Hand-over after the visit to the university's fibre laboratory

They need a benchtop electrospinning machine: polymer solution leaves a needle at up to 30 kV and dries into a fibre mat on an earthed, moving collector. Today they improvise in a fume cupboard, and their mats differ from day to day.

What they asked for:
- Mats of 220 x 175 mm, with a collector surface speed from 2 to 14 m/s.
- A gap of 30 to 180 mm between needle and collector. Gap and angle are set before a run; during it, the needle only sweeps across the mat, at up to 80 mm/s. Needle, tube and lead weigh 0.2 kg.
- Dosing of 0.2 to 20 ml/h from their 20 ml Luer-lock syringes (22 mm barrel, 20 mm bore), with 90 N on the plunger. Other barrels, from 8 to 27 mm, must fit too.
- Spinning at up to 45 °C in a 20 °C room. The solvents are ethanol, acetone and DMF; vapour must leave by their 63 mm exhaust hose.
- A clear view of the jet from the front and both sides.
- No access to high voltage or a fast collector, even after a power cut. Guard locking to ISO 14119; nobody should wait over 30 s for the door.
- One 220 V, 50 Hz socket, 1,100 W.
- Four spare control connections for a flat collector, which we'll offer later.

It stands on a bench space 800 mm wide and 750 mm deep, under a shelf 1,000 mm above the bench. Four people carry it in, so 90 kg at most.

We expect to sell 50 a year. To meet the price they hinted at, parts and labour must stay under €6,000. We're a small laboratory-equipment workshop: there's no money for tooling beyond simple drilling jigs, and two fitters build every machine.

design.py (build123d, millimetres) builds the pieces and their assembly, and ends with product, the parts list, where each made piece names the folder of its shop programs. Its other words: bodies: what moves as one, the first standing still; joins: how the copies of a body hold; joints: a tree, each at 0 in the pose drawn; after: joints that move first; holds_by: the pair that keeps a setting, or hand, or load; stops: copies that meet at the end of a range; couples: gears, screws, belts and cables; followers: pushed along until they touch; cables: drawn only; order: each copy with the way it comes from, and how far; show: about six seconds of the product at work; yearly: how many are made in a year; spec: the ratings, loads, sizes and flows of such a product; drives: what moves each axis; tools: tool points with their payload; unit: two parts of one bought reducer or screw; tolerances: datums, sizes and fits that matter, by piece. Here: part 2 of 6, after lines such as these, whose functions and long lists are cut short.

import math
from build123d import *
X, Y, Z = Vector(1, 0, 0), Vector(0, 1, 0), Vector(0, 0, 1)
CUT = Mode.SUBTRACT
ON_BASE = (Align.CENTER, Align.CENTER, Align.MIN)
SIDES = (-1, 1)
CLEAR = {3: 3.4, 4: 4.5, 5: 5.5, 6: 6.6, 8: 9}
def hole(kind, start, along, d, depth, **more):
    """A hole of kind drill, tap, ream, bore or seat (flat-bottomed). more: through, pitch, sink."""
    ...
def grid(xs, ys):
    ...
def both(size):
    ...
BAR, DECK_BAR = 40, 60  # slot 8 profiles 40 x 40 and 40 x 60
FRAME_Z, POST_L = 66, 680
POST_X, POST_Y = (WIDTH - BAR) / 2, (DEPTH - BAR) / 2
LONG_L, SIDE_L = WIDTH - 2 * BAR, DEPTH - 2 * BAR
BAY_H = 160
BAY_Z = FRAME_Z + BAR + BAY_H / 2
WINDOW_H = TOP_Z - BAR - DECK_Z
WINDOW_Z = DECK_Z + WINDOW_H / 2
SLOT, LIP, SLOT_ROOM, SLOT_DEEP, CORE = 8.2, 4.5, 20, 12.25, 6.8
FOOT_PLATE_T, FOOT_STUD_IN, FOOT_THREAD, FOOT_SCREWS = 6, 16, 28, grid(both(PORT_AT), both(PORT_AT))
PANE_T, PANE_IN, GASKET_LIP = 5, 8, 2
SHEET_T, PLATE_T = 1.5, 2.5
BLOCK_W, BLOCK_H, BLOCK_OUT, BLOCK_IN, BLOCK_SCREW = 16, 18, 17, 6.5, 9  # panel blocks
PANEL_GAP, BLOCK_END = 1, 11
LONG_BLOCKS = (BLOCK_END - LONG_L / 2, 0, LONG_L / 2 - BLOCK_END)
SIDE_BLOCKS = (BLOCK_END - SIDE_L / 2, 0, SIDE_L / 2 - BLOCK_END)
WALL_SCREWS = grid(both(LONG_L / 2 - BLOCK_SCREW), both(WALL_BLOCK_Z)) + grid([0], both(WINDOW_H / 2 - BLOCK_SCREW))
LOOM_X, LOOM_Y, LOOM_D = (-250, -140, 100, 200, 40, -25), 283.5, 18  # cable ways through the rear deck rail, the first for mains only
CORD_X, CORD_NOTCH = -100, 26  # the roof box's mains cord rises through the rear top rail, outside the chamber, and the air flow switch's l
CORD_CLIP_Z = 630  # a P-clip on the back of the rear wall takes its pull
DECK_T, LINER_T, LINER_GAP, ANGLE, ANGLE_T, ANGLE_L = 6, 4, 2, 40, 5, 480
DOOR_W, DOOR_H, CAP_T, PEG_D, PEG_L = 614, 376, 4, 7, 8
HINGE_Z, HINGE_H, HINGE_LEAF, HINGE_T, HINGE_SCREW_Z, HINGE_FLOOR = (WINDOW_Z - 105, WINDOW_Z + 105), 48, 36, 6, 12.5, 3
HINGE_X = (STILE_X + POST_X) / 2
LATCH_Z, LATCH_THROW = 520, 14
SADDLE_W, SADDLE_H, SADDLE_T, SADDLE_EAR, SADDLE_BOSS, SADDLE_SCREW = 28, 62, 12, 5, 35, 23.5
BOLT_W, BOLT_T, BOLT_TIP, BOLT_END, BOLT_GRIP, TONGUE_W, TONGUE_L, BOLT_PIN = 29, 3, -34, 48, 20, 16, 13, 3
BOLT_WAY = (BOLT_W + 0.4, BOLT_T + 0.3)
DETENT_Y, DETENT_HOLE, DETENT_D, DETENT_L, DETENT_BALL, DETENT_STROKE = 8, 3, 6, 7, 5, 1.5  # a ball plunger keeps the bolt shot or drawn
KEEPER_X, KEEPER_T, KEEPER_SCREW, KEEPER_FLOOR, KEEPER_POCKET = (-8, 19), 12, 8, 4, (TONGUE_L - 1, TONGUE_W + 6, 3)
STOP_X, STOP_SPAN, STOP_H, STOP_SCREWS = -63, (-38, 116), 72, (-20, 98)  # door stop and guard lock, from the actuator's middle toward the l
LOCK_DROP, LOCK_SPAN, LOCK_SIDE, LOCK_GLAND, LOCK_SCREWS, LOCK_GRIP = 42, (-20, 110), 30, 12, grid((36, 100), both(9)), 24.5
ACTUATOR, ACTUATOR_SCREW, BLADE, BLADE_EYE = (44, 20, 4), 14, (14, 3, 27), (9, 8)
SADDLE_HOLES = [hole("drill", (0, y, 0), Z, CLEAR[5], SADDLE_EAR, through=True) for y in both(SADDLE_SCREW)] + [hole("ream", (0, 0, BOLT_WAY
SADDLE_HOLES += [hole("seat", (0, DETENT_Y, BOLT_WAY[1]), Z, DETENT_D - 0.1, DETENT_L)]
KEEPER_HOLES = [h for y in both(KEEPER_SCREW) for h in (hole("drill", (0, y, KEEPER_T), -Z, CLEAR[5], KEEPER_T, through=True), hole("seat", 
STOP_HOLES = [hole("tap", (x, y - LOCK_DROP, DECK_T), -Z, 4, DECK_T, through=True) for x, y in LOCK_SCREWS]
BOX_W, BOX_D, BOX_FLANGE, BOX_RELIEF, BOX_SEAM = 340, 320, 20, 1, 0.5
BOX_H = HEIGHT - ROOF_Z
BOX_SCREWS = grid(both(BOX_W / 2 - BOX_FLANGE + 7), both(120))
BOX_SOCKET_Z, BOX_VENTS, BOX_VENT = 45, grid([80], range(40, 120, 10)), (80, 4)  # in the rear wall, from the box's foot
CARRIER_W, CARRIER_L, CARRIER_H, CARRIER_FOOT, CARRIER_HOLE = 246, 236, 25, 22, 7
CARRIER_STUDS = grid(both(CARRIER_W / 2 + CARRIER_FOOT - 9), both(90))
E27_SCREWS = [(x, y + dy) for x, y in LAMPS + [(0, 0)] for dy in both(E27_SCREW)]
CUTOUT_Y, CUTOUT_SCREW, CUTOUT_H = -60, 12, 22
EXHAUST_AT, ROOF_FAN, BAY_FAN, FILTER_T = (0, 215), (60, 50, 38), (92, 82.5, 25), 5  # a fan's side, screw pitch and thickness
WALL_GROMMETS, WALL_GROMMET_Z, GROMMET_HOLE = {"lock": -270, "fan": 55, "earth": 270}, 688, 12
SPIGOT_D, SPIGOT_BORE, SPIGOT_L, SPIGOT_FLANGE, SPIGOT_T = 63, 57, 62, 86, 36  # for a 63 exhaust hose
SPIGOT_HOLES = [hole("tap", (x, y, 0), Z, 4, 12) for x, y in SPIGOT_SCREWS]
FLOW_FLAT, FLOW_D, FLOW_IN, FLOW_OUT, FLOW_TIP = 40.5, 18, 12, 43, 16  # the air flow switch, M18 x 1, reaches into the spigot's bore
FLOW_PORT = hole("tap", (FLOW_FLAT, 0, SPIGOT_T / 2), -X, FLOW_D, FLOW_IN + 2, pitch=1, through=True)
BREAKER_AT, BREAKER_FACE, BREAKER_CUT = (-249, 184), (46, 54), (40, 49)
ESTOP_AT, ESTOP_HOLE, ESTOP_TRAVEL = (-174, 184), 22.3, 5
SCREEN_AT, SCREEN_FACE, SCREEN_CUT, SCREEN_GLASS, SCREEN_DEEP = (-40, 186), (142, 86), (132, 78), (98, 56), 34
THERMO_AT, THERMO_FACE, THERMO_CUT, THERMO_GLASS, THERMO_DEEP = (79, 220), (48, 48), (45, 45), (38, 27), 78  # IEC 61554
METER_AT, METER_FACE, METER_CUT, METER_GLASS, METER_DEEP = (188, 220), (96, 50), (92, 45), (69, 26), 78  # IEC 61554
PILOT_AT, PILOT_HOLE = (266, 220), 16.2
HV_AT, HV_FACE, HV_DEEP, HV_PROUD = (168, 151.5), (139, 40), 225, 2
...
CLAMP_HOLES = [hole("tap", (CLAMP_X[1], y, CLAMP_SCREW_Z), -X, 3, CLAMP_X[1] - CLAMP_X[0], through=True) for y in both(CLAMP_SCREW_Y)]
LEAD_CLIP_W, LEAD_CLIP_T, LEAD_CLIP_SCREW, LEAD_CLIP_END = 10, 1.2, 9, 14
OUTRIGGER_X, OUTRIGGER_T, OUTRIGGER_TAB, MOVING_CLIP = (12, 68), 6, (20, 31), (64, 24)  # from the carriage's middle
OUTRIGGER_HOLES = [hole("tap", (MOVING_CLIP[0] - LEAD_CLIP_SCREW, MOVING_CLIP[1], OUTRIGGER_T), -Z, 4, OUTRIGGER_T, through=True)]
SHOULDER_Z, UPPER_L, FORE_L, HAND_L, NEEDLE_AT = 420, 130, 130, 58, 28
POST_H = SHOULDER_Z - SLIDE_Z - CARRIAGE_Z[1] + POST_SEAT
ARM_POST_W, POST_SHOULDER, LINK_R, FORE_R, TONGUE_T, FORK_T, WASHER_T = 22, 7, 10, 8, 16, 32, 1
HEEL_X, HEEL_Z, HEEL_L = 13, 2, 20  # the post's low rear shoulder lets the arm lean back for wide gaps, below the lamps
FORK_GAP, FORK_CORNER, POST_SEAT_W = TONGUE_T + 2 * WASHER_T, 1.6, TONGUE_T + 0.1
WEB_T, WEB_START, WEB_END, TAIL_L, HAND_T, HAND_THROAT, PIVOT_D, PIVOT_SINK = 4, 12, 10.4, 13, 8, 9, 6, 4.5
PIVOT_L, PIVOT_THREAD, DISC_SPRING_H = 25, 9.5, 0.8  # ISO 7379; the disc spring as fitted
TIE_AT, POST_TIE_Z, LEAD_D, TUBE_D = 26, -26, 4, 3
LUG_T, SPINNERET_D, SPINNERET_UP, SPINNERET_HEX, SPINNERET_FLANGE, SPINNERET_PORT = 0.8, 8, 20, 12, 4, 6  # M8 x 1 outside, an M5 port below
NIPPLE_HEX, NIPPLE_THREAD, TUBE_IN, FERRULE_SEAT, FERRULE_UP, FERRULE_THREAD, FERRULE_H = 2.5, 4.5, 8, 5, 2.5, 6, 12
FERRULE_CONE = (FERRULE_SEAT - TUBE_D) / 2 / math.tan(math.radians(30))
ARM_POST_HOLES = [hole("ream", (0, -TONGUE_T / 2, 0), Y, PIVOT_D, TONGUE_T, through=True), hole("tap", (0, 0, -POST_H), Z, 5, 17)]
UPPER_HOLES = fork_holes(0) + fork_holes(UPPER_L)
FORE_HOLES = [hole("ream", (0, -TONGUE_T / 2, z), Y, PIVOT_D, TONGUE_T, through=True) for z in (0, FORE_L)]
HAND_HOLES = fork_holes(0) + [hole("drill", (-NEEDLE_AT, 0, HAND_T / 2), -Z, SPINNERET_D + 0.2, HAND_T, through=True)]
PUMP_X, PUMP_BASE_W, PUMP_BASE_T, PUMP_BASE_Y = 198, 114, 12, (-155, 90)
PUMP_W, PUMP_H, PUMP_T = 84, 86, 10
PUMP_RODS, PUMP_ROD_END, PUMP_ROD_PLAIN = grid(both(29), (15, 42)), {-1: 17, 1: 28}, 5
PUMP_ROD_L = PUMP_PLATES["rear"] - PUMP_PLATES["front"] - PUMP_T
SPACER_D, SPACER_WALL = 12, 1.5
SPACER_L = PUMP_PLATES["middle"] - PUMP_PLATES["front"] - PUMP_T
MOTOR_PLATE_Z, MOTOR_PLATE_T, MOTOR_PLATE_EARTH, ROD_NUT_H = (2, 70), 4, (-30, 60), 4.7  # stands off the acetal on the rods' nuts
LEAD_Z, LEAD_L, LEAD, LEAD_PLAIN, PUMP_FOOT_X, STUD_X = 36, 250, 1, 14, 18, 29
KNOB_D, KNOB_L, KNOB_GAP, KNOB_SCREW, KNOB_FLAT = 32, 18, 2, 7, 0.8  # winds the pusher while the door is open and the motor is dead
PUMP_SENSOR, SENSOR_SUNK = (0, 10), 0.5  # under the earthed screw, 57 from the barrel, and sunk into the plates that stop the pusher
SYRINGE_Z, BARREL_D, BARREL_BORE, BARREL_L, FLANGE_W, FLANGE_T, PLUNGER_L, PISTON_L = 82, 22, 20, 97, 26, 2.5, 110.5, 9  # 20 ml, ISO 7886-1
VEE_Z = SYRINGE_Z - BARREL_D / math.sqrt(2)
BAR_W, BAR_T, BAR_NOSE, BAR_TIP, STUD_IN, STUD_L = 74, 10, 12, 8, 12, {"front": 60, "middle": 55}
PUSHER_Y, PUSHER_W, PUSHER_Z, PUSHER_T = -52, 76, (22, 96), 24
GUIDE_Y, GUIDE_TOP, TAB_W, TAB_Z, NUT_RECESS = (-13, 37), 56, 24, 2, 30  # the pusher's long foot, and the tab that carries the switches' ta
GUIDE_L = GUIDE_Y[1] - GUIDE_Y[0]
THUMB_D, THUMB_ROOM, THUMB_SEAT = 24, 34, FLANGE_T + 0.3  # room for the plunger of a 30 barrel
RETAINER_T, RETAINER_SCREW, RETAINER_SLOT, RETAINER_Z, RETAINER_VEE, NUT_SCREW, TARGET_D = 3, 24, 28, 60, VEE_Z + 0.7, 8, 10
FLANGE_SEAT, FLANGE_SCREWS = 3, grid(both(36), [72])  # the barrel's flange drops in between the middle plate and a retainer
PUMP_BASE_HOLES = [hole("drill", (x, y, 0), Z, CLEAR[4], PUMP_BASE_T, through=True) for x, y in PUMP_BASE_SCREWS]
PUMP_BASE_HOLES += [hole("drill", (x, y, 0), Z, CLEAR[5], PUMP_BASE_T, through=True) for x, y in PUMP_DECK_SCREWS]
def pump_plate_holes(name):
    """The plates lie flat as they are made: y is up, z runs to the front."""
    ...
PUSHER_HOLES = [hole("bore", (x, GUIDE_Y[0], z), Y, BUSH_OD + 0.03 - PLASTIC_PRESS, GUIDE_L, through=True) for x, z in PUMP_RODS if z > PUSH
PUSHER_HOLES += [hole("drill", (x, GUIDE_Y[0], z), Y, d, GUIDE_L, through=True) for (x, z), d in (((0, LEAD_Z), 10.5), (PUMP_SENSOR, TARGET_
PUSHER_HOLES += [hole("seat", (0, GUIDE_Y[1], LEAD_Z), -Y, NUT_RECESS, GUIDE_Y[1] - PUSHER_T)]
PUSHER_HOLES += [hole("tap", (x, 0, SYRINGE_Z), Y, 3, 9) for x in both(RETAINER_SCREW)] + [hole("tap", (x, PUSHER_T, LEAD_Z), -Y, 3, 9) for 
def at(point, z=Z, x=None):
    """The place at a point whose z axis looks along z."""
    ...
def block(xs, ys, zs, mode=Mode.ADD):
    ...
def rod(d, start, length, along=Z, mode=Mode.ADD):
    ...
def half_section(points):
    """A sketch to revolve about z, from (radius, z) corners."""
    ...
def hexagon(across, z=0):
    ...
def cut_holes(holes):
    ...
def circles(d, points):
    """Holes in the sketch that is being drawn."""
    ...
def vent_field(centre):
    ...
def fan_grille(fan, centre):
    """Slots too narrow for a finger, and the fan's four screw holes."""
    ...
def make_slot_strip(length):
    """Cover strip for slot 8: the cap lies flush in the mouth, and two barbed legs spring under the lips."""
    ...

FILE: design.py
def bent_strip(plane, corners, t=SHEET_T):
    """The section of sheet folded square at the corners of its middle line, with an inside radius of one thickness."""
    with BuildSketch(plane) as section:
        with BuildLine():
            FilletPolyline(*corners, radius=1.5 * t)
        trace(line_width=t)
    return section.sketch


def box_openings():
    """In the rear wall, from the box's foot: the socket and the fresh-air slots."""
    with BuildSketch() as openings:
        with Locations((CORD_X, BOX_SOCKET_Z)):
            Circle(SOCKET_HOLE / 2)
        with Locations(*BOX_VENTS):
            SlotOverall(*BOX_VENT)
    return openings.sketch


def make_roof_box():
    """Folded from one blank; the front and rear walls close over the sides."""
    x, y, top, edge = (BOX_W - SHEET_T) / 2, (BOX_D - SHEET_T) / 2, BOX_H - SHEET_T / 2, 2 * SHEET_T
    with BuildPart() as box:
        inner = BOX_W / 2 - BOX_FLANGE
        extrude(bent_strip(Plane.XZ, [(-inner, SHEET_T / 2), (-x, SHEET_T / 2), (-x, top), (x, top), (x, SHEET_T / 2), (inner, SHEET_T / 2)]), BOX_D / 2 - edge, both=True)
        extrude(bent_strip(Plane.YZ, [(-y, 0), (-y, top), (y, top), (y, 0)]), BOX_W / 2 - edge, both=True)
        for s in SIDES:
            block(both(BOX_W / 2), sorted((s * BOX_D / 2, s * (BOX_D / 2 - SHEET_T))), (0, BOX_H - edge - BOX_RELIEF))
            block(sorted((s * BOX_W / 2, s * (BOX_W / 2 - SHEET_T))), both(BOX_D / 2 - SHEET_T - BOX_SEAM), (edge + BOX_RELIEF, BOX_H - edge - BOX_RELIEF))
        for sx, sy in BOX_SCREWS:
            rod(CLINCH_HOLE, (sx, sy, 0), SHEET_T, mode=CUT)
        extrude(Plane.XZ.offset(-BOX_D / 2) * box_openings(), SHEET_T, dir=-Y, mode=CUT)
    return box.part


def hat_section(plane, width, height, foot):
    x, low, top = (width - SHEET_T) / 2, SHEET_T / 2, height - SHEET_T / 2
    return bent_strip(plane, [(-width / 2 - foot, low), (-x, low), (-x, top), (x, top), (x, low), (width / 2 + foot, low)])


CARRIER_TOP_HOLES = [(CLINCH_HOLE, E27_SCREWS), (STUD_HOLE, [CARRIER_EARTH]), (CLEAR[3], grid(both(CUTOUT_SCREW), [CUTOUT_Y]))]


def make_lamp_carrier():
    """Hangs by its feet from the box's top; it carries the five holders and the cut-out, and keeps their heat off the top."""
    with BuildPart() as carrier:
        extrude(hat_section(Plane.XZ, CARRIER_W, CARRIER_H, CARRIER_FOOT), CARRIER_L / 2, both=True)
        for place in CARRIER_STUDS:
            rod(CARRIER_HOLE, (*place, 0), SHEET_T, mode=CUT)
        for d, places in CARRIER_TOP_HOLES:
            for place in places:
                rod(d, (*place, CARRIER_H), SHEET_T, -Z, CUT)
    return carrier.part


def make_supply_pedestal():
    with BuildPart() as pedestal:
        extrude(hat_section(Plane.XZ, HV_FACE[0], PEDESTAL_H, PEDESTAL_FOOT), PEDESTAL_L / 2, both=True)
        for x, y in PEDESTAL_SCREWS:
            rod(CLEAR[5], (x, y, 0), SHEET_T, mode=CUT)
        for x, y in HV_SCREWS:
            rod(CLEAR[4], (x, y, PEDESTAL_H), SHEET_T, -Z, CUT)
    return pedestal.part


SPIGOT_SECTION = [(SPIGOT_FLANGE / 2, SPIGOT_T), (SPIGOT_D / 2, SPIGOT_T), (SPIGOT_D / 2, SPIGOT_L - 1), (SPIGOT_D / 2 - 1, SPIGOT_L)]


def make_exhaust_spigot():
    with BuildPart() as spigot:
        revolve(half_section([(SPIGOT_BORE / 2, 0), (SPIGOT_FLANGE / 2, 0), *SPIGOT_SECTION, (SPIGOT_BORE / 2, SPIGOT_L)]), Axis.Z)
        block((FLOW_FLAT, SPIGOT_FLANGE), both(SPIGOT_FLANGE), (0, SPIGOT_T), CUT)
        cut_holes([*SPIGOT_HOLES, FLOW_PORT])
    return spigot.part


def bay_panel(length, blocks):
    RectangleRounded(length - 2 * PANEL_GAP, BAY_H - 2 * PANEL_GAP, 1.5)
    circles(6, grid(blocks, both(BAY_H / 2 - BLOCK_SCREW)))


def make_control_panel():
    with BuildPart() as panel:
        with BuildSketch():
            bay_panel(LONG_L, LONG_BLOCKS)
            for (x, z), size in ((BREAKER_AT, BREAKER_CUT), (SCREEN_AT, SCREEN_CUT), (THERMO_AT, THERMO_CUT), (METER_AT, METER_CUT), (HV_AT, [side + 3 for side in HV_FACE])):
                with Locations((x, z - BAY_Z)):
                    Rectangle(*size, mode=CUT)
            for (x, z), d in ((ESTOP_AT, ESTOP_HOLE), (PILOT_AT, PILOT_HOLE)):
                circles(d, [(x, z - BAY_Z)])
        extrude(amount=SHEET_T)
    return panel.part


def make_left_panel():
    with BuildPart() as panel:
        with BuildSketch():
            bay_panel(SIDE_L, SIDE_BLOCKS)
        extrude(amount=SHEET_T)
    return panel.part


def make_right_panel():
    with BuildPart() as panel:
        with BuildSketch():
            bay_panel(SIDE_L, SIDE_BLOCKS)
            vent_field((0, 0))
        extrude(amount=SHEET_T)
    return panel.part


def make_rear_panel():
    """With the bay fan's grille and the mains inlet"""
    with BuildPart() as panel:
        with BuildSketch():
            bay_panel(LONG_L, LONG_BLOCKS)
            fan_grille(BAY_FAN, (0, 0))
            with Locations((INLET_AT[0], INLET_AT[1] - BAY_Z)):
                RectangleRounded(*INLET_CUT, 1, mode=CUT)
                circles(CLEAR[3], grid(both(INLET_SCREW), [0]))
        extrude(amount=SHEET_T)
    return panel.part


def chamber_panel():
    RectangleRounded(LONG_L - 2 * PANEL_GAP, WINDOW_H - 2 * PANEL_GAP, 1.5)
    circles(6, WALL_SCREWS)


def make_rear_cover():
    """Shuts the wiring space behind the rear wall"""
    with BuildPart() as cover:
        with BuildSketch():
            chamber_panel()
        extrude(amount=SHEET_T)
    return cover.part


def make_rear_wall():
    with BuildPart() as wall:
        with BuildSketch():
            chamber_panel()
            with Locations((0, -WINDOW_Z)):
                circles(CLINCH_HOLE, PLATE_SCREWS)
                circles(STUD_HOLE, [WALL_EARTH, *UNIT_EARTHS.values(), (CORD_X + P_CLIP_HX, CORD_CLIP_Z)])
                circles(8.2, [LIMIT_PROBE_AT])
                circles(GROMMET_HOLE, grid(WALL_GROMMETS.values(), [WALL_GROMMET_Z]))
                circles(CLEAR[4], [(HOLDER_AT[0] + x, HOLDER_AT[1]) for x in both(HOLDER_SCREW)])
                for a, b in (LEFT_PLATE, RIGHT_PLATE):
                    with Locations(((a + b) / 2, SOCKET_Z)):
                        RectangleRounded(b - a - 32, 36, 4, mode=CUT)
        extrude(amount=SHEET_T)
    return wall.part


def socket_plate(span, sockets, grommets=()):
    middle = sum(span) / 2
    with BuildPart() as plate:
        with BuildSketch():
            RectangleRounded(span[1] - span[0], SOCKET_PLATE_H, 2)
            circles(5, [(x - middle, z - SOCKET_Z) for x, z in PLATE_SCREWS if span[0] < x < span[1]])
            for d, places in ((SOCKET_HOLE, sockets), (GROMMET_HOLE, grommets)):
                for x in places:
                    circles(d, [(x - middle, 0)])
        extrude(amount=SHEET_T)
    return plate.part


def make_left_socket_plate():
    return socket_plate(LEFT_PLATE, LEFT_SOCKETS)


def make_right_socket_plate():
    return socket_plate(RIGHT_PLATE, RIGHT_SOCKETS, PROBE_GROMMETS)


def make_probe_holder():
    with BuildPart() as holder:
        block(both(HOLDER_W / 2), (-HOLDER_L, 0), both(HOLDER_T / 2))
        fillet(holder.edges().filter_by(Axis.Z).group_by(Axis.Y)[0], 5)
        cut_holes(HOLDER_HOLES)
    return holder.part


def make_lead_bush():
    """Carries the high-voltage lead through the deck; the grooves lengthen the creepage path. M20 x 1.5."""
    bore, r, thread = BUSH_BORE / 2, BUSH_D / 2, BUSH_THREAD / 2
    with BuildPart() as bush:
        revolve(half_section([(bore, -BUSH_SPIGOT), (thread - 1, -BUSH_SPIGOT), (thread, 1 - BUSH_SPIGOT), (thread, -BUSH_RELIEF[1]), (BUSH_RELIEF[0] / 2, -BUSH_RELIEF[1]), (BUSH_RELIEF[0] / 2, 0), (r, 0), (r, BUSH_H - 2), (r - 2, BUSH_H), (bore, BUSH_H)]), Axis.Z)
        for z in BUSH_GROOVES:
            revolve(half_section([(BUSH_GROOVE_D / 2, z), (r, z), (r, z + BUSH_GROOVE_W), (BUSH_GROOVE_D / 2, z + BUSH_GROOVE_W)]), Axis.Z, mode=CUT)
    return bush.part


def make_controller_board():
    with BuildPart() as board:
        with BuildSketch():
            Rectangle(*BOARD_SIZE)
            circles(3.2, BOARD_SCREWS)
        extrude(amount=BOARD_T)
    return board.part


# ================================================================ latch and door stop; z stands out from the profile's face
def make_latch_saddle():
    with BuildPart() as saddle:
        with BuildSketch():
            RectangleRounded(SADDLE_W, SADDLE_H, 2)
        extrude(amount=SADDLE_EAR)
        block(both(SADDLE_W / 2), both(SADDLE_BOSS / 2), (0, SADDLE_T))
        block(both(SADDLE_W), both(BOLT_WAY[0] / 2), (0, BOLT_WAY[1]), CUT)
        cut_holes(SADDLE_HOLES)
    return saddle.part


def make_latch_bolt():
    with BuildPart() as bolt:
        x = BOLT_END - BOLT_T / 2
        extrude(bent_strip(Plane.XZ, [(BOLT_TIP, BOLT_T / 2), (x, BOLT_T / 2), (x, BOLT_GRIP)], BOLT_T), BOLT_W / 2, both=True)
        with BuildSketch():
            with Locations(*grid([BOLT_TIP], both(BOLT_W / 2))):
                Rectangle(2 * TONGUE_L, BOLT_W - TONGUE_W)
            with Locations((-LATCH_THROW / 2, 0)):
                SlotOverall(LATCH_THROW + BOLT_PIN, BOLT_PIN + 0.6)  # the saddle's pin ends the throw
            with Locations(*grid((0, -LATCH_THROW), [DETENT_Y])):
                Circle(DETENT_HOLE / 2)
        extrude(amount=BOLT_T, mode=CUT)
    return bolt.part


def make_latch_keeper():
    with BuildPart() as keeper:
        block(KEEPER_X, both(BOLT_W / 2), (0, KEEPER_T))
        fillet(keeper.edges().filter_by(Axis.Z), 1.5)
        with BuildSketch():
            with Locations((KEEPER_X[1], 0)):
                RectangleRounded(2 * KEEPER_POCKET[0], *KEEPER_POCKET[1:])
        extrude(amount=BOLT_WAY[1], mode=CUT)
        cut_holes(KEEPER_HOLES)
    return keeper.part


def make_door_stop():
    with BuildPart() as stop:
        with BuildSketch():
            with Locations((sum(STOP_SPAN) / 2, 12 - STOP_H / 2)):
                RectangleRounded(STOP_SPAN[1] - STOP_SPAN[0], STOP_H, 5)
            circles(6, grid(STOP_SCREWS, [0]))
            with Locations((0, -LOCK_DROP)):
                RectangleRounded(ACTUATOR[0] + 6, ACTUATOR[1] + 4, 3, mode=CUT)  # the door's actuator reaches the lock through here
        extrude(amount=DECK_T)
        cut_holes(STOP_HOLES)
    return stop.part


# ================================================================ roller
def make_roller_base():
    with BuildPart() as base:
        with BuildSketch():
            with Locations((0, sum(ROLLER_BASE_Y) / 2)):
                RectangleRounded(ROLLER_BASE_W, ROLLER_BASE_Y[1] - ROLLER_BASE_Y[0], 6)
        extrude(amount=ROLLER_BASE_T)
        cut_holes(ROLLER_BASE_HOLES)
    return base.part

def support(name, holes):
    """An upright on two ears, about the roller's axis."""
    _, thick, half, top, corner = SUPPORTS[name]
    with BuildPart() as upright:
        with BuildSketch(Plane.XZ) as outline:
            with Locations((0, -AXIS_H)):
                Rectangle(2 * (half + EAR_W), EAR_H, align=(Align.CENTER, Align.MIN))
                Rectangle(2 * half, AXIS_H + top - corner, align=(Align.CENTER, Align.MIN))
            with Locations((0, top - corner)):
                if corner == half:
                    Circle(corner)
                else:
                    SlotOverall(2 * half, 2 * corner)
            fillet([v for v in outline.vertices() if math.isclose(abs(v.X), half) and math.isclose(v.Y, EAR_H - AXIS_H)], 3.5)
        extrude(amount=thick, dir=Y)
        cut_holes(holes)
    return upright.part


def make_front_support():
    return support("front", FRONT_SUPPORT_HOLES)


def make_rear_support():
    return support("rear", REAR_SUPPORT_HOLES)


SLEEVE_OUTSIDE = [(SLEEVE_D / 2 - 0.5, SLEEVE_L), (SLEEVE_D / 2, SLEEVE_L - 0.5), (SLEEVE_D / 2, 0), (SLEEVE_FLANGE / 2, 0), (SLEEVE_FLANGE / 2, -SLEEVE_T)]
SLEEVE_INSIDE = [(SLEEVE_BORE / 2 + 0.3, SLEEVE_L), (SLEEVE_BORE / 2, SLEEVE_L - 0.3), (SLEEVE_BORE / 2, -FLOAT), (BEARING_LIP / 2, -FLOAT), (BEARING_LIP / 2, -SLEEVE_T)]


def make_bearing_sleeve():
    """Its flange lies on the support's inner face, and its lip keeps the bearing in."""
    with BuildPart() as sleeve:
        revolve(half_section([*SLEEVE_INSIDE, *reversed(SLEEVE_OUTSIDE)]), Axis.Z)
        cut_holes(SLEEVE_HOLES)
    return sleeve.part


def make_motor_bracket():
    return support("motor", MOTOR_BRACKET_HOLES)


def make_coupling_guard():
    """Sits over the heads of the motor's screws; a key reaches the coupling through the two holes."""
    with BuildPart() as guard:
        add(ring(GUARD_D, GUARD_D - 2 * GUARD_WALL, GUARD_L))
        cut_holes(GUARD_HOLES)
    return guard.part


CAP_SPIGOT = BEARING_OD / 2 - 0.05
CAP_SECTION = [(CAP_D / 2 - 1, 0), (CAP_D / 2, 1), (CAP_D / 2, CAP_H), (CAP_SPIGOT, CAP_H), (CAP_SPIGOT, CAP_END - 0.5), (CAP_SPIGOT - 0.5, CAP_END)]


def make_brush_cap():
    """Holds the earthing brush, and presses the wave washer on the front bearing."""
    recess = BRUSH_Y + BRUSH_L
    with BuildPart() as cap:
        revolve(half_section([(0, 0), *CAP_SECTION, (CAP_RECESS / 2, CAP_END), (CAP_RECESS / 2, recess), (0, recess)]), Axis.Z)
        rod(BRUSH_D, (0, 0, BRUSH_Y), BRUSH_L, mode=CUT)
        cut_holes(CAP_HOLES)
    return cap.part


def make_roller_tube():
    """Turned inside and out, so that its wall is even. The holes drilled in the discs to balance the roller to G2.5 are not drawn"""
    with BuildPart() as tube:
        Cylinder(ROLLER_D / 2, ROLLER_L)
        Cylinder(ROLLER_D / 2 - ROLLER_WALL, ROLLER_L, mode=CUT)
        for s in SIDES:
            rod(DISC_D, (0, 0, s * ROLLER_L / 2), DISC_T, -s * Z, CUT)
        chamfer([e for e in tube.edges().filter_by(GeomType.CIRCLE) if abs(e.center().Z) > ROLLER_L / 2 - 1], 0.4)
    return tube.part


DISC_SECTION = [(SEAT_D / 2 + 0.4, -DISC_T), ((DISC_D + PRESS) / 2 - 0.5, -DISC_T), ((DISC_D + PRESS) / 2, 0.5 - DISC_T), ((DISC_D + PRESS) / 2, 0), (HUB_D / 2, 0), (HUB_D / 2, HUB_L - 1), (HUB_D / 2 - 1, HUB_L), (SEAT_D / 2, HUB_L)]


def make_roller_disc():
    with BuildPart() as disc:
        revolve(half_section([*DISC_SECTION, (SEAT_D / 2, 0.4 - DISC_T)]), Axis.Z)
    return disc.part


def shaft_end(s, shoulder, gap):
    """Inward from a bearing's shoulder: a free length, a lead-in, the disc's seat and its collar."""
    hub, collar = ROLLER_Y + s * (ROLLER_L / 2 + HUB_L), ROLLER_Y + s * (ROLLER_L / 2 - DISC_T - gap)
    free, seat = SEAT_D / 2 - 0.1, (SEAT_D + PRESS) / 2
    return [(JOURNAL_R, shoulder), (free, shoulder), (free, hub + s * 1.5), (seat, hub), (seat, collar), (SHAFT_D / 2, collar)]


JOURNAL_R, NOSE_R, JOURNAL_END = (BEARING_D + JOURNAL_OVER) / 2, (NOSE_D - 0.02) / 2, REAR_BEARING_Y + BEARING_W + 1
SHAFT_FRONT = [(JOURNAL_R - 0.5, FRONT_BEARING_Y - WAVE_T), (JOURNAL_R, FRONT_BEARING_Y - WAVE_T + 0.5), *shaft_end(-1, FRONT_BEARING_Y + BEARING_W, 0)]
SHAFT_REAR = [(NOSE_R - 0.5, SHAFT_END_Y), (NOSE_R, SHAFT_END_Y - 0.5), (NOSE_R, JOURNAL_END), (JOURNAL_R - 0.4, JOURNAL_END), (JOURNAL_R, JOURNAL_END - 0.4), *shaft_end(1, REAR_BEARING_Y, 0.3)]


def make_roller_shaft():
    with BuildPart() as shaft:
        revolve(half_section([(0, SHAFT_FRONT[0][1]), *SHAFT_FRONT, *reversed(SHAFT_REAR), (0, SHAFT_END_Y)]), Axis.Z)
        block(both(NOSE_D), (NOSE_D / 2 - NOSE_FLAT, NOSE_D), (COUPLING_Y, SHAFT_END_Y), CUT)
    return shaft.part


# ================================================================ slide; heights from the top of its base
def make_slide_base():
    with BuildPart() as base:
        with BuildSketch():
            with Locations((0, sum(SLIDE_BASE_Y) / 2)):
                RectangleRounded(SLIDE_W, SLIDE_BASE_Y[1] - SLIDE_BASE_Y[0], 4)
        extrude(amount=SLIDE_BASE_T)
        cut_holes(SLIDE_BASE_HOLES)
    return base.part


def make_front_block():
    with BuildPart() as front:
        block(both(SLIDE_W / 2), both(FRONT_BLOCK_L / 2), (0, FRONT_BLOCK_H))
        with BuildSketch(Plane.XZ):
            with Locations((0, FRONT_BLOCK_H)):
                RectangleRounded(FRONT_NOTCH[0], 2 * (FRONT_BLOCK_H - FRONT_NOTCH[1]), 5.5)  # the idler hangs here
        extrude(amount=FRONT_BLOCK_L, both=True, mode=CUT)
        cut_holes(FRONT_BLOCK_HOLES)
    return front.part


def make_rear_block():
    with BuildPart() as rear:
        block(both(SLIDE_W / 2), both(REAR_BLOCK_L / 2), (0, REAR_BLOCK_H))
        block(both(BELT_WAY[0] / 2), both(REAR_BLOCK_L), (0, BELT_WAY[1]), CUT)  # open at both ends, for the belt and a key to the pulley
        cut_holes(REAR_BLOCK_HOLES)
    return rear.part


def make_tensioner():
    """Carries the idler; two screws in its lip bear on the front block, and draw it forward in its slots to tension the belt."""
    front, back, deep = TENSIONER_LIP
    with BuildPart() as tensioner:
        with BuildSketch(Plane.XY.offset(-deep)):
            with Locations((0, front)):
                RectangleRounded(TENSIONER_W, TENSIONER_L / 2 - front, 3, align=(Align.CENTER, Align.MIN))
            with Locations(*grid(both(TENSIONER_SCREW), [0])):
                SlotOverall(11, CLEAR[4], rotation=90, mode=CUT)
        extrude(amount=TENSIONER_T + deep)
        block(both(TENSIONER_W), (back, TENSIONER_L), (-deep, 0), CUT)
        cut_holes(TENSIONER_HOLES + JACK_HOLES)
    return tensioner.part


def make_carriage():
    with BuildPart() as carriage:
        block(both(CARRIAGE_W / 2), both(CARRIAGE_L / 2), CARRIAGE_Z)
        block(CARRIAGE_CHANNEL, both(CARRIAGE_L), (0, CHANNEL_TOP), CUT)
        block(both(CARRIAGE_W), both(POST_SEAT_W / 2), (CARRIAGE_Z[1] - POST_SEAT, CARRIAGE_Z[1]), CUT)  # clocks the arm post
        cut_holes(CARRIAGE_HOLES)
    return carriage.part


def make_outrigger():
    """Lies in the post's seat, and holds the high-voltage lead clear of the earthed slide."""
    with BuildPart() as outrigger:
        with BuildSketch() as outline:
            with Locations((OUTRIGGER_X[1], 0)):
                Rectangle(OUTRIGGER_X[1] - OUTRIGGER_X[0], TONGUE_T - 0.3, align=(Align.MAX, Align.CENTER))
                Rectangle(*OUTRIGGER_TAB, align=(Align.MAX, Align.MIN))
            fillet(outline.vertices(), 3)
            circles(CLEAR[4], [(ROD_X, 0)])
        extrude(amount=OUTRIGGER_T)
        cut_holes(OUTRIGGER_HOLES)
    return outrigger.part


def make_belt_clamp():
    """Rocks on its heel and squeezes both ends of the belt against the carriage; its grooves take six teeth of each."""
    face = CLAMP_X[1]
    with BuildPart() as clamp:
        block(CLAMP_X, both(CLAMP_L / 2), (CARRIAGE_Z[0], CHANNEL_TOP - 0.5))
        block((CLAMP_X[0], CARRIAGE_CHANNEL[1]), both(CLAMP_L / 2), (CARRIAGE_Z[0], CARRIAGE_Z[0] + CLAMP_HEEL))
        with BuildSketch(Plane.XY.offset(CLAMP_GROOVE_Z)):
            with Locations(*grid([face], CLAMP_GROOVES)):
                RegularPolygon(CLAMP_TOOTH, 4)
        extrude(amount=CHANNEL_TOP, mode=CUT)
        with Locations(*[at((face - CLAMP_TOOTH, y, CLAMP_GROOVE_Z), X) for y in CLAMP_GROOVES]):
            Cone(0, CLAMP_TOOTH, CLAMP_TOOTH, align=ON_BASE, mode=CUT)
        cut_holes(CLAMP_HOLES)
    return clamp.part


# ================================================================ arm; each link about its first pivot
def make_arm_post():
    with BuildPart() as post:
        with BuildSketch(Plane.XZ) as outline:
            front, rear = both(ARM_POST_W / 2)
            Polygon((rear, -POST_H), (rear, HEEL_Z - HEEL_L), (HEEL_X, HEEL_Z), (0, HEEL_Z), (0, POST_SHOULDER), (front, POST_SHOULDER), (front, -POST_H), align=None)  # its shoulders stop the upper arm
            Circle(LINK_R)
            fillet([v for v in outline.vertices() if abs(v.X) < LINK_R], 3.2)
            fillet([v for v in outline.vertices() if math.isclose(v.Y, HEEL_Z - HEEL_L)], 30)
        extrude(amount=TONGUE_T / 2, both=True)
        cut_holes(ARM_POST_HOLES)
    return post.part


def make_upper_arm():
    """Two cheeks, joined by a web between the forks."""
    with BuildPart() as link:
        with BuildSketch(Plane.XZ):
            with Locations((0, UPPER_L / 2)):
                SlotCenterToCenter(UPPER_L, 2 * LINK_R, rotation=90)
        extrude(amount=FORK_T / 2, both=True)
        for s in SIDES:
            block(sorted((s * WEB_T / 2, s * LINK_R)), both(FORK_GAP / 2), (-LINK_R, UPPER_L + LINK_R), CUT)
        with BuildSketch(Plane.YZ):
            with Locations((0, WEB_START - 2 * LINK_R), (0, UPPER_L - WEB_END + 2 * LINK_R)):
                RectangleRounded(FORK_GAP, 4 * LINK_R, FORK_CORNER)
        extrude(amount=LINK_R, both=True, mode=CUT)
        cut_holes(UPPER_HOLES)
    return link.part


def make_forearm():
    with BuildPart() as link:
        with BuildSketch(Plane.XZ) as outline:
            with Locations((0, FORE_L / 2)):
                SlotCenterToCenter(FORE_L, 2 * FORE_R, rotation=90)
            Polygon((WEB_T / 2, 0), (WEB_T / 2, -TAIL_L), (FORE_R - 3, -TAIL_L), (FORE_R, 3 - TAIL_L), (FORE_R, 0), align=None)  # the tail stops the elbow at straight
            fillet([v for v in outline.vertices() if math.isclose(v.X, WEB_T / 2) and -TAIL_L + 1 < v.Y < 0], 2.6)
        extrude(amount=TONGUE_T / 2, both=True)
        cut_holes(FORE_HOLES)
    return link.part


def make_hand():
    with BuildPart() as hand:
        with BuildSketch(Plane.XZ) as outline:
            Circle(FORE_R)
            Rectangle(HAND_L, HAND_T, align=(Align.MAX, Align.CENTER))
            fillet([v for v in outline.vertices() if math.isclose(abs(v.Y), HAND_T / 2) and v.X > -FORE_R], 5.2)
        extrude(amount=FORK_T / 2, both=True)
        with BuildSketch():
            with Locations((HAND_THROAT, 0)):
                RectangleRounded(4 * HAND_THROAT, FORK_GAP, FORK_CORNER)
        extrude(amount=FORE_R, both=True, mode=CUT)
        cut_holes(HAND_HOLES)
    return hand.part


SPINNERET_SECTION = [(SPINNERET_D / 2, 0), (SPINNERET_D / 2, SPINNERET_UP - 0.6), (SPINNERET_D / 2 - 0.6, SPINNERET_UP)]
SPINNERET_BORE = hole("drill", (0, 0, SPINNERET_UP), -Z, 2, SPINNERET_UP - SPINNERET_PORT + SPINNERET_FLANGE, through=True)
SPINNERET_HOLES = [hole("drill", (0, 0, SPINNERET_UP), -Z, TUBE_D, TUBE_IN), hole("tap", (0, 0, -SPINNERET_FLANGE), Z, 5, SPINNERET_PORT)]


def make_spinneret_body():
    """Goes through the hand, and is held by its hexagon. Above, a nut squeezes the tube's ferrule into a 60 degree seat; below, the needle's Luer lock is screwed in."""
    with BuildPart() as body:
        revolve(half_section([(0, 0), *SPINNERET_SECTION, (FERRULE_SEAT / 2, SPINNERET_UP), (TUBE_D / 2, SPINNERET_UP - FERRULE_CONE), (0, SPINNERET_UP - FERRULE_CONE)]), Axis.Z)
        extrude(hexagon(SPINNERET_HEX), -SPINNERET_FLANGE)
        cut_holes([SPINNERET_BORE, *SPINNERET_HOLES])
    return body.part


# ================================================================ syringe pump
def make_pump_base():
    with BuildPart() as base:
        with BuildSketch():
            with Locations((0, sum(PUMP_BASE_Y) / 2)):
                RectangleRounded(PUMP_BASE_W, PUMP_BASE_Y[1] - PUMP_BASE_Y[0], 6)
        extrude(amount=PUMP_BASE_T)
        cut_holes(PUMP_BASE_HOLES)
    return base.part


def pump_plate(name):
    with BuildPart() as plate:
        with BuildSketch() as outline:
            Rectangle(PUMP_W, PUMP_H, align=(Align.CENTER, Align.MIN))
            fillet(outline.vertices().group_by(Axis.Y)[-1], 5)
            if name != "rear":
                Polygon((0, VEE_Z), (PUMP_H - VEE_Z, PUMP_H), (VEE_Z - PUMP_H, PUMP_H), align=None, mode=CUT)  # saddle for barrels from 6.5 to 30
                fillet([v for v in outline.vertices() if math.isclose(v.Y, VEE_Z)], 4)
        extrude(amount=PUMP_T)
        cut_holes(pump_plate_holes(name))
    return plate.part


def make_pump_front_plate():
    return pump_plate("front")


def make_pump_middle_plate():
    return pump_plate("middle")


def make_pump_rear_plate():
    return pump_plate("rear")


def make_pump_motor_plate():
    """Bare aluminium: it takes the motor's thrust and heat off the acetal, and earths motor, screw and rods. It lies flat as it is made; z runs to the rear."""
    with BuildPart() as plate:
        with BuildSketch():
            with Locations((0, MOTOR_PLATE_Z[0])):
                RectangleRounded(PUMP_W, MOTOR_PLATE_Z[1] - MOTOR_PLATE_Z[0], 5, align=(Align.CENTER, Align.MIN))
            circles(CLEAR[5], PUMP_RODS)
            circles(STUD_HOLE, [MOTOR_PLATE_EARTH])
            with Locations((0, LEAD_Z)):
                Circle((NEMA_PILOT + 0.3) / 2, mode=CUT)
                circles(CLEAR[3] + 0.6, NEMA_SCREWS)
            with Locations((PUMP_SENSOR[0], 0)):
                SlotCenterToCenter(2 * PUMP_SENSOR[1], 12, rotation=90, mode=CUT)
        extrude(amount=MOTOR_PLATE_T)
    return plate.part


def pump_rod_end(s):
    """From the tip to the rod's full diameter."""
    shoulder, tip = PUMP_ROD_L / 2, PUMP_ROD_L / 2 + PUMP_ROD_END[s]
    return [(r, s * z) for r, z in ((2, tip), (2.5, tip - 0.5), (2.5, shoulder), (ROD_D / 2 - 0.3, shoulder), (ROD_D / 2, shoulder - 0.3))]


def make_pump_rod():
    """M5 at both ends; the longer carries the motor's plate."""
    front, rear = pump_rod_end(-1), pump_rod_end(1)
    with BuildPart() as tie:
        revolve(half_section([(0, rear[0][1]), *rear, *reversed(front), (0, front[0][1])]), Axis.Z)
    return tie.part


def make_pump_spacer():
    return ring(SPACER_D, SPACER_D - 2 * SPACER_WALL, SPACER_L)


def make_clamp_bar():
    """Its nose follows a barrel of 6.5 down into the saddle. The studs lie in open slots, so it slides off once the nuts are eased."""
    half = [(BAR_TIP / 2, 0), (BAR_TIP / 2 + BAR_NOSE, BAR_NOSE), (BAR_W / 2, BAR_NOSE), (BAR_W / 2, BAR_NOSE + BAR_T)]
    with BuildPart() as bar:
        with BuildSketch() as outline:
            Polygon(*half, *[(-x, y) for x, y in reversed(half)], align=None)
            fillet(outline.vertices().group_by(Axis.Y)[-1], 3)
        extrude(amount=PUMP_T)
        for x in both(STUD_X):
            block((x - CLEAR[4] / 2, x + CLEAR[4] / 2), (0, BAR_NOSE + BAR_T), (0, (PUMP_T + CLEAR[4]) / 2), CUT)
    return bar.part


def pusher_outline():
    with BuildSketch(Plane.XZ) as outline:
        with Locations((0, PUSHER_Z[0])):
            Rectangle(PUSHER_W, PUSHER_Z[1] - PUSHER_Z[0], align=(Align.CENTER, Align.MIN))
            Rectangle(TAB_W, PUSHER_Z[0] - TAB_Z, align=(Align.CENTER, Align.MAX))
        fillet(outline.vertices().group_by(Axis.Y)[-1], 8)
        fillet([v for v in outline.vertices() if math.isclose(abs(v.X), TAB_W / 2)], 6.5)
    return outline.sketch


def make_pusher():
    """Its foot holds two bushes on each upper rod, 50 over all, and stops flat against the middle and rear plates."""
    with BuildPart() as pusher:
        extrude(Pos(0, GUIDE_Y[0], 0) * pusher_outline(), GUIDE_L, dir=Y)
        for ys in ((GUIDE_Y[0], 0), (PUSHER_T, GUIDE_Y[1])):
            block(both(PUSHER_W), ys, (GUIDE_TOP, PUSHER_Z[1]), CUT)
        with BuildSketch(Plane.XZ):
            with Locations((0, PUSHER_Z[1])):
                SlotCenterToCenter(2 * (PUSHER_Z[1] - SYRINGE_Z), THUMB_ROOM, rotation=90)  # takes the plunger's head from above
        extrude(amount=THUMB_SEAT, dir=Y, mode=CUT)
        cut_holes(PUSHER_HOLES)
    return pusher.part


def vee_retainer(width, top, screws):
    """Its V lies just inside the saddle's: the ribs of any plunger pass, and its head or the barrel's flange does not."""
    half = RETAINER_SLOT / 2
    with BuildPart() as retainer:
        with BuildSketch():
            with Locations((0, RETAINER_Z)):
                RectangleRounded(width, top - RETAINER_Z, 3, align=(Align.CENTER, Align.MIN))
            Polygon((0, RETAINER_VEE), (half, RETAINER_VEE + half), (half, top), (-half, top), (-half, RETAINER_VEE + half), align=None, mode=CUT)
            circles(CLEAR[3], screws)
        extrude(amount=RETAINER_T)
    return retainer.part


def make_plunger_retainer():
    return vee_retainer(2 * RETAINER_SCREW + 12, PUSHER_Z[1], grid(both(RETAINER_SCREW), [SYRINGE_Z]))


def make_flange_retainer():
    """Keeps the barrel back while the pusher draws the plunger out."""
    return vee_retainer(PUMP_W, PUMP_H, FLANGE_SCREWS)


# ================================================================ standard parts
def ring(outer, inner, height):
    with BuildPart() as part:
        Cylinder(outer / 2, height, align=ON_BASE)
        Cylinder(inner / 2, height, align=ON_BASE, mode=CUT)
    return part.part


def make_screw(norm, d, length):
    """ISO 4762 cap screws, ISO 7380 button heads, ISO 10642 countersunk heads and ISO 4026 set screws."""
    key = {4762: {3: 2.5, 4: 3, 5: 4}, 7380: {3: 2, 4: 2.5, 5: 3, 6: 4, 8: 5}, 10642: {3: 2, 5: 3}, 4026: {3: 1.5, 4: 2}}[norm][d]
    shank = [(0, -length), (0.38 * d, -length), (d / 2, 0.12 * d - length)]
    top = {4762: d, 7380: 0.55 * d}.get(norm, 0)
    with BuildPart() as screw:
        if norm == 4762:
            r = {3: 2.75, 4: 3.5, 5: 4.25}[d]
            revolve(half_section([*shank, (d / 2, 0), (r, 0), (r, 0.9 * d), (r - 0.1 * d, d), (0, d)]), Axis.Z)
        elif norm == 7380:
            r = 7 if d == 8 else 0.95 * d
            with BuildSketch(Plane.XZ):
                with BuildLine():
                    Polyline((0.4 * d, top), (0, top), *shank, (d / 2, 0), (r, 0), (r, 0.08 * d))
                    RadiusArc((r, 0.08 * d), (0.4 * d, top), -d)
                make_face()
            revolve(axis=Axis.Z)
        elif norm == 10642:
            revolve(half_section([*shank, (d / 2, -0.62 * d), (1.12 * d, 0), (0, 0)]), Axis.Z)
        else:
            revolve(half_section([*shank, (d / 2, 0), (0, 0)]), Axis.Z)
        extrude(hexagon(key, top), -0.4 * d, mode=CUT)
    return screw.part


def make_nut(d, across, height):
    with BuildPart() as nut:
        extrude(hexagon(across), height)
        corner, edge = across / math.sqrt(3) + 0.1, min(0.08 * across, height / 4)
        revolve(half_section([(d / 2, 0), (across / 2 - 0.1, 0), (corner, edge), (corner, height - edge), (across / 2 - 0.1, height), (d / 2, height)]), Axis.Z, mode=Mode.INTERSECT)
    return nut.part


def make_lock_nut():
    """ISO 10511, M4."""
    with BuildPart() as nut:
        add(make_nut(4, 7, 3.2))
        revolve(half_section([(2, 3.2), (3.3, 3.2), (2.8, 5), (2, 5)]), Axis.Z)
    return nut.part


def make_knurled_nut(d):
    with BuildPart() as nut:
        revolve(half_section([(d / 2, 0), (d, 0), (d, 1.3 * d), (2 * d, 1.3 * d), (2 * d, 2.3 * d), (d / 2, 2.3 * d)]), Axis.Z)
    return nut.part


def make_disc_spring():
    with BuildPart() as spring:
        revolve(half_section([(3.1, DISC_SPRING_H - 0.7), (6.25, 0), (6.25, 0.7), (3.1, DISC_SPRING_H)]), Axis.Z)
    return spring.part


def make_weld_stud():
    with BuildPart() as stud:
        add(make_pin(5, 12))
        rod(6.5, (0, 0, 0), PLAIN_T)
    return stud.part


def make_clinch_nut():
    with BuildPart() as nut:
        revolve(half_section([(2, -0.9), (CLINCH_HOLE / 2, -0.9), (CLINCH_HOLE / 2, 0), (3.95, 0), (3.95, 2), (2, 2)]), Axis.Z)
    return nut.part


def make_pin(d, length):
    with BuildPart() as pin:
        Cylinder(d / 2, length, align=ON_BASE)
        chamfer(pin.edges().filter_by(GeomType.CIRCLE), 0.1 * d)
    return pin.part


def make_stud(d, length):
    with BuildPart() as stud:
        rod(d, (0, 0, 0), length, -Z)
    return stud.part


def make_pillar(d, across, length, deep, stud=0):
    """A hexagon spacer, tapped at its top, with a stud or a second thread at its foot."""
    with BuildPart() as pillar:
        extrude(hexagon(across), length)
        rod(d, (0, 0, length), deep, -Z, CUT)
        rod(d, (0, 0, 0), stud, -Z) if stud else rod(d, (0, 0, 0), deep, mode=CUT)
    return pillar.part


def make_detent_body():
    with BuildPart() as body:
        rod(DETENT_D, (0, 0, 0), DETENT_L)
        rod(DETENT_BALL + 0.1, (0, 0, 0), DETENT_L - 0.5, mode=CUT)
    return body.part


def make_detent_ball():
    with BuildPart() as ball:
        Sphere(DETENT_BALL / 2)
    return ball.part


def make_hammer_nut():
    with BuildPart() as nut:
        with BuildSketch(Plane.YZ):
            Polygon((-9.5, 0), (-9.5, -2.5), (-7, -5), (7, -5), (9.5, -2.5), (9.5, 0), align=None)
        extrude(amount=3.9, both=True)
        block(both(3.9), both(3.9), (0, 2.2))
        Cylinder(2.5, 12, mode=CUT)
    return nut.part


def make_panel_block():
    """Its foot is wedged in the slot; the panel is screwed to either end."""
    with BuildPart() as part:
        block((-BLOCK_IN, BLOCK_OUT), (0, BLOCK_H), both(BLOCK_W / 2))
        block(both(SLOT / 2), (-LIP, 0), both(BLOCK_W / 2))
        block(both(8), (-LIP - 3, -LIP), both(BLOCK_W / 2))
        rod(5, (-BLOCK_IN, BLOCK_SCREW, 0), BLOCK_IN + BLOCK_OUT, X, CUT)
    return part.part


def make_end_cap():
    with BuildPart() as cap:
        with BuildSketch():
            RectangleRounded(BAR, BAR, 2.5)
        extrude(amount=CAP_T)
        rod(PEG_D + PRESS, (0, 0, 0), PEG_L, -Z)
    return cap.part


def make_foot_base():
    with BuildPart() as base:
        with BuildSketch(Plane.XZ):
            with BuildLine():
                Polyline((0, 26), (0, 0), (23, 0), (24, 1.5))
                RadiusArc((24, 1.5), (18, 24), -55)
                Polyline((18, 24), (15, 26), (0, 26))
            make_face()
        revolve(axis=Axis.Z)
        rod(16, (0, 0, 16), 10, mode=CUT)
    return base.part


def make_foot_stud():
    top = FRAME_Z + FOOT_STUD_IN
    with BuildPart() as stud:
        revolve(half_section([(0, 16), (8, 16), (8, 26), (13, 26), (11, 30), (7, 33), (5, 36), (6, 41), (6, top - 1), (5, top), (0, top)]), Axis.Z)
        extrude(hexagon(17, 41), 6)
    return stud.part


def make_pane(width, height):
    with BuildPart() as pane:
        Box(width + 2 * PANE_IN, height + 2 * PANE_IN, PANE_T)
    return pane.part

def make_hinge_leaf(side):
    """About the pin, which runs along z; the post's leaf (+1) has three knuckles and the pin, the door's has two."""
    step = HINGE_H / 5
    with BuildPart() as leaf:
        block(sorted((0, side * HINGE_LEAF)), (0, HINGE_T), both(HINGE_H / 2))
        fillet(leaf.edges().filter_by(Axis.Y).group_by(Axis.X)[-1 if side > 0 else 0], 2)
        Cylinder(HINGE_T - 0.2, HINGE_H)
        for k in (-1, 1) if side > 0 else (-2, 0, 2):
            block(both(HINGE_T + 0.3), both(HINGE_T), (k * step - step / 2 - 0.05, k * step + step / 2 + 0.05), CUT)
        Cylinder(2.5 if side > 0 else 2.55, HINGE_H, mode=Mode.ADD if side > 0 else CUT)
        for z in both(HINGE_SCREW_Z):
            rod(CLEAR[5], (side * (POST_X - HINGE_X), 0, z), HINGE_T, Y, CUT)
            rod(10.5, (side * (POST_X - HINGE_X), 0, z), HINGE_T - HINGE_FLOOR, Y, CUT)
    return leaf.part


def make_grommet(cable, t=SHEET_T):
    """It closes round its cable, or is blind."""
    with BuildPart() as grommet:
        r, bore = GROMMET_HOLE / 2, cable / 2
        revolve(half_section([(bore, -2), (r + 2.5, -2), (r + 2.5, 0), (r, 0), (r, t), (r + 1.5, t), (r + 1.5, t + 1), (r, t + 3), (bore, t + 3)]), Axis.Z)
    return grommet.part


def make_loom_sleeve(length):
    with BuildPart() as sleeve:
        r = LOOM_D / 2 - 0.05
        revolve(half_section([(r - 1, -2), (r + 2, -2), (r + 2, 0), (r, 0), (r, length), (r + 0.4, length), (r - 0.3, length + 2), (r - 1, length + 2)]), Axis.Z)
        with Locations((0, 0, length)), PolarLocations(r, 4, 45):
            Box(4, 2, 24, mode=CUT)  # slits let the barb spring in
    return sleeve.part


def make_p_clip_band():
    r, b = P_CLIP_D / 2 + P_CLIP_LINER + P_CLIP_T / 2, P_CLIP_BEND + P_CLIP_T / 2  # to the middle of the band: the loop, the upper leg's bend
    zl, zu = r + P_CLIP_T / 2, 1.5 * P_CLIP_T + 0.2
    fall = math.asin((zl - zu - b) / (r + b))
    xb = (r + b) * math.cos(fall)
    deg = math.degrees(fall)
    with BuildPart() as band:
        with BuildLine(Plane.XZ) as path:
            Line((P_CLIP_END, P_CLIP_T / 2), (0, P_CLIP_T / 2))
            CenterArc((0, zl), r, -90, -270 - deg)
            CenterArc((xb, zu + b), b, 180 - deg, 90 + deg)
            Line((xb, zu), (P_CLIP_END, zu))
        with BuildSketch(Plane(origin=(P_CLIP_END, 0, P_CLIP_T / 2), x_dir=(0, 1, 0), z_dir=(-1, 0, 0))):
            Rectangle(P_CLIP_W, P_CLIP_T)
        sweep(path=path.line)
        with Locations((P_CLIP_HX, 0)):
            Cylinder(P_CLIP_HOLE / 2, 10, mode=Mode.SUBTRACT)
        fillet(band.edges().filter_by(Axis.Z).group_by(Axis.X)[-1], 0.4 * P_CLIP_W)  # the legs' rounded ends
    return band.part


def make_p_clip_liner():
    r = P_CLIP_D / 2 + P_CLIP_LINER  # the band's inside
    zl = r + P_CLIP_T
    with BuildPart() as liner:
        with BuildSketch(Plane.YZ) as channel:  # a channel that grips the band's edges
            with Locations((0, (P_CLIP_T + P_CLIP_LINER - 0.8) / 2)):
                Rectangle(P_CLIP_WIDE, P_CLIP_T + P_CLIP_LINER + 0.8)
            with Locations((0, P_CLIP_T / 2)):
                Rectangle(P_CLIP_W + 0.1, P_CLIP_T + 0.1, mode=Mode.SUBTRACT)
            with Locations((0, -0.5)):
                Rectangle(P_CLIP_W - 4, 1.2, mode=Mode.SUBTRACT)
        extrude(amount=P_CLIP_RUN)
        revolve(channel.sketch, axis=Axis((0, 0, zl), (0, 1, 0)), revolution_arc=P_CLIP_ARC)
        split(bisect_by=Plane.XY)  # the screw presses the lips flat on the face below
    return liner.part


def make_lead_clip():
    """Screwed shut, it grips the lead, which runs along y."""
    r = LEAD_D / 2 + LEAD_CLIP_T
    with BuildPart() as clip:
        with BuildSketch(Plane.XZ):
            Rectangle(LEAD_CLIP_END, 2 * LEAD_CLIP_T, align=(Align.MIN, Align.MIN))
            with Locations((0, r)):
                Circle(r)
                Circle(LEAD_D / 2, mode=CUT)
        extrude(amount=LEAD_CLIP_W / 2, both=True)
        rod(4.2, (LEAD_CLIP_SCREW, 0, 0), 2 * LEAD_CLIP_T, mode=CUT)
    return clip.part


def make_pivot_screw():
    """Its shoulder carries the joint; the M5 end takes the knurled nut."""
    with BuildPart() as screw:
        r, tip = PIVOT_D / 2 - 0.02, -PIVOT_L - PIVOT_THREAD
        revolve(half_section([(0, tip), (2, tip), (2.5, tip + 0.5), (2.5, -PIVOT_L), (r, -PIVOT_L), (r, 0), (5, 0), (5, PIVOT_SINK), (0, PIVOT_SINK)]), Axis.Z)
        extrude(hexagon(3, PIVOT_SINK), -2.4, mode=CUT)
    return screw.part


def make_cable_tie(half, bundle, tail):
    """Round a link and what lies on its back."""
    with BuildPart() as tie:
        with BuildSketch():
            for grow, mode in ((0.8, Mode.ADD), (0, CUT)):
                x, y, crown = half + grow, TONGUE_T / 2 + grow, half + LEAD_D + 1 + grow
                Polygon((-x, -y), (x, -y), (crown, -bundle / 2), (crown, bundle / 2), (x, y), (-x, y), align=None, mode=mode)
            with Locations((half + LEAD_D + 1.2, 0)):
                Rectangle(3, 4, align=(Align.MIN, Align.CENTER))
                Rectangle(tail, 0.8, align=(Align.MIN, Align.CENTER))
        extrude(amount=1.25, both=True)
    return tie.part


def make_cable_holder():
    with BuildPart() as holder:
        add(make_slot_strip(12))
        block(both(7), (0, HOLDER_EYE + 7), both(6))
        rod(10, (0, HOLDER_EYE, -6), 12, mode=CUT)
    return holder.part


def make_seal(width, height, corner, deep):
    """Beads of sealant round deck and rear wall keep drips and vapour out of the bay and the wiring space"""
    with BuildPart() as seal:
        with BuildSketch():
            Rectangle(width, height)
            RectangleRounded(width - 2 * PANEL_GAP, height - 2 * PANEL_GAP, corner, mode=CUT)
        extrude(amount=deep)
    return seal.part


def make_ring_lug(d, rim=3, barrel=5.6, reach=24):
    with BuildPart() as lug:
        with BuildSketch():
            Circle(d / 2 + rim)
            Rectangle(reach / 2 + 2, barrel - 1.6, align=(Align.MIN, Align.CENTER))
            Circle(d / 2 + 0.2, mode=CUT)
        extrude(amount=LUG_T)
        rod(barrel, (reach / 2, 0, LUG_T - barrel / 2), reach / 2, X)
    return lug.part


# ================================================================ bought drive parts
def make_stepper_case(shaft):
    with BuildPart() as case:
        block(both(NEMA / 2), both(NEMA / 2), (-NEMA_L, 0))
        chamfer(case.edges().filter_by(Axis.Z), 4.5)
        rod(NEMA_PILOT, (0, 0, 0), 2)
        rod(shaft + 0.1, (0, 0, -NEMA_L + 5), NEMA_L, mode=CUT)
        for x, y in NEMA_SCREWS:
            rod(3, (x, y, 0), 5, -Z, CUT)
            rod(5.6, (x, y, -NEMA_L), 1.2, mode=CUT)
        block(both(8), (NEMA / 2, NEMA / 2 + 4), (2 - NEMA_L, 9 - NEMA_L))  # socket for the lead
    return case.part


def make_motor_shaft(d, inside, length, flat=0):
    with BuildPart() as shaft:
        rod(d, (0, 0, -inside), inside + length)
        if flat:
            block((d / 2 - flat, d), both(d), (4, length), CUT)
    return shaft.part


def make_lead_screw():
    """Its end is plain, with a flat for the knob."""
    with BuildPart() as screw:
        rod(ROD_D, (0, 0, 6 - NEMA_L), NEMA_L - 6 + LEAD_L)
        block((ROD_D / 2 - KNOB_FLAT, ROD_D), both(ROD_D), (LEAD_L - LEAD_PLAIN + 2, LEAD_L), CUT)
    return screw.part


def make_knob():
    with BuildPart() as knob:
        with BuildSketch():
            Circle(KNOB_D / 2)
            with PolarLocations(KNOB_D / 2 + 1, 12, 15):
                Circle(2.5, mode=CUT)
        extrude(amount=KNOB_L)
        rod(ROD_D + 0.05, (0, 0, 0), LEAD_PLAIN, mode=CUT)
        rod(4, (0, 0, KNOB_SCREW), KNOB_D, X, CUT)
    return knob.part


def make_pulley():
    """From the hub's end: hub 7, flange, teeth 7, flange."""
    with BuildPart() as pulley:
        with BuildSketch(Plane.XY.offset(8)):
            Circle(PITCH_R - BELT_LAND)
            with PolarLocations(PITCH_R - BELT_LAND - 0.2, PULLEY_TEETH):
                Circle(0.56, mode=CUT)
        extrude(amount=7)
        rod(16, (0, 0, 0), 8)
        rod(16, (0, 0, 15), 1)
        rod(5, (0, 0, 0), 16, mode=CUT)
        rod(3, (0, 0, 3.5), 8, X, CUT)
    return pulley.part


def make_idler_wheel():
    with BuildPart() as wheel:
        r, z = PITCH_R - BELT_LAND, IDLER_W / 2 - 0.2
        revolve(half_section([(4.03, -z), (9, -z), (9, -3.4), (r, -3.4), (r, 3.4), (9, 3.4), (9, z), (4.03, z)]), Axis.Z)
    return wheel.part


def make_belt():
    """About the motor's pulley; its two ends meet in the carriage's clamp."""
    span, land = REAR_BLOCK_Y - FRONT_BLOCK_Y, PITCH_R - BELT_LAND
    teeth = [(land - deep, -y - along) for y in range(8, span - 8, BELT_PITCH) for deep, along in ((0, -0.65), (BELT_TOOTH, -0.25), (BELT_TOOTH, 0.25), (0, 0.65))]
    with BuildPart() as belt:
        with BuildSketch():
            with Locations((0, -span / 2)):
                SlotCenterToCenter(span, 2 * (PITCH_R + BELT_BACK), rotation=90)
            with BuildLine():
                Polyline((land, 0), *teeth, (land, -span))
                ThreePointArc((land, -span), (0, -span - land), (-land, -span))
                Polyline((-land, -span), *[(-x, y) for x, y in reversed(teeth)], (-land, 0))
                ThreePointArc((-land, 0), (0, land), (land, 0))
            make_face(mode=CUT)
        extrude(amount=BELT_W / 2, both=True)
    return belt.part


def make_guide_rod():
    with BuildPart() as shaft:
        Cylinder(ROD_D / 2, ROD_L, align=ON_BASE)
        chamfer(shaft.edges().filter_by(GeomType.CIRCLE), 0.5)
        rod(4, (0, 0, 0), 14, mode=CUT)
    return shaft.part


def make_sensor():
    with BuildPart() as sensor:
        rod(8, (0, 0, 0), SENSOR_L, -Z)
    return sensor.part


def make_roller_motor():
    with BuildPart() as motor:
        rod(BLDC_D, (0, 0, 0), BLDC_L, -Z)
        chamfer(motor.edges().sort_by(Axis.Z)[0], 3)
        rod(BLDC_PILOT, (0, 0, 0), 2)
        rod(NOSE_D + 0.1, (0, 0, 10 - BLDC_L), BLDC_L, mode=CUT)
        for x, y in BLDC_SCREWS:
            rod(4, (x, y, 0), 9, -Z, CUT)
    return motor.part


def make_coupling():
    with BuildPart() as coupling:
        Cylinder(12.5, COUPLING_L, align=ON_BASE)
        for z, way in ((0, Z), (COUPLING_L, -Z)):
            rod(NOSE_D, (0, 0, z), COUPLING_HUB + 0.5, way, CUT)
        for z in (COUPLING_HUB + 0.5, COUPLING_L - COUPLING_HUB - 1.5):
            revolve(half_section([(11, z), (13, z), (13, z + 1), (11, z + 1)]), Axis.Z, mode=CUT)
        for z in COUPLING_SCREWS:
            rod(4, (0, 0, z), 13, X, CUT)
    return coupling.part
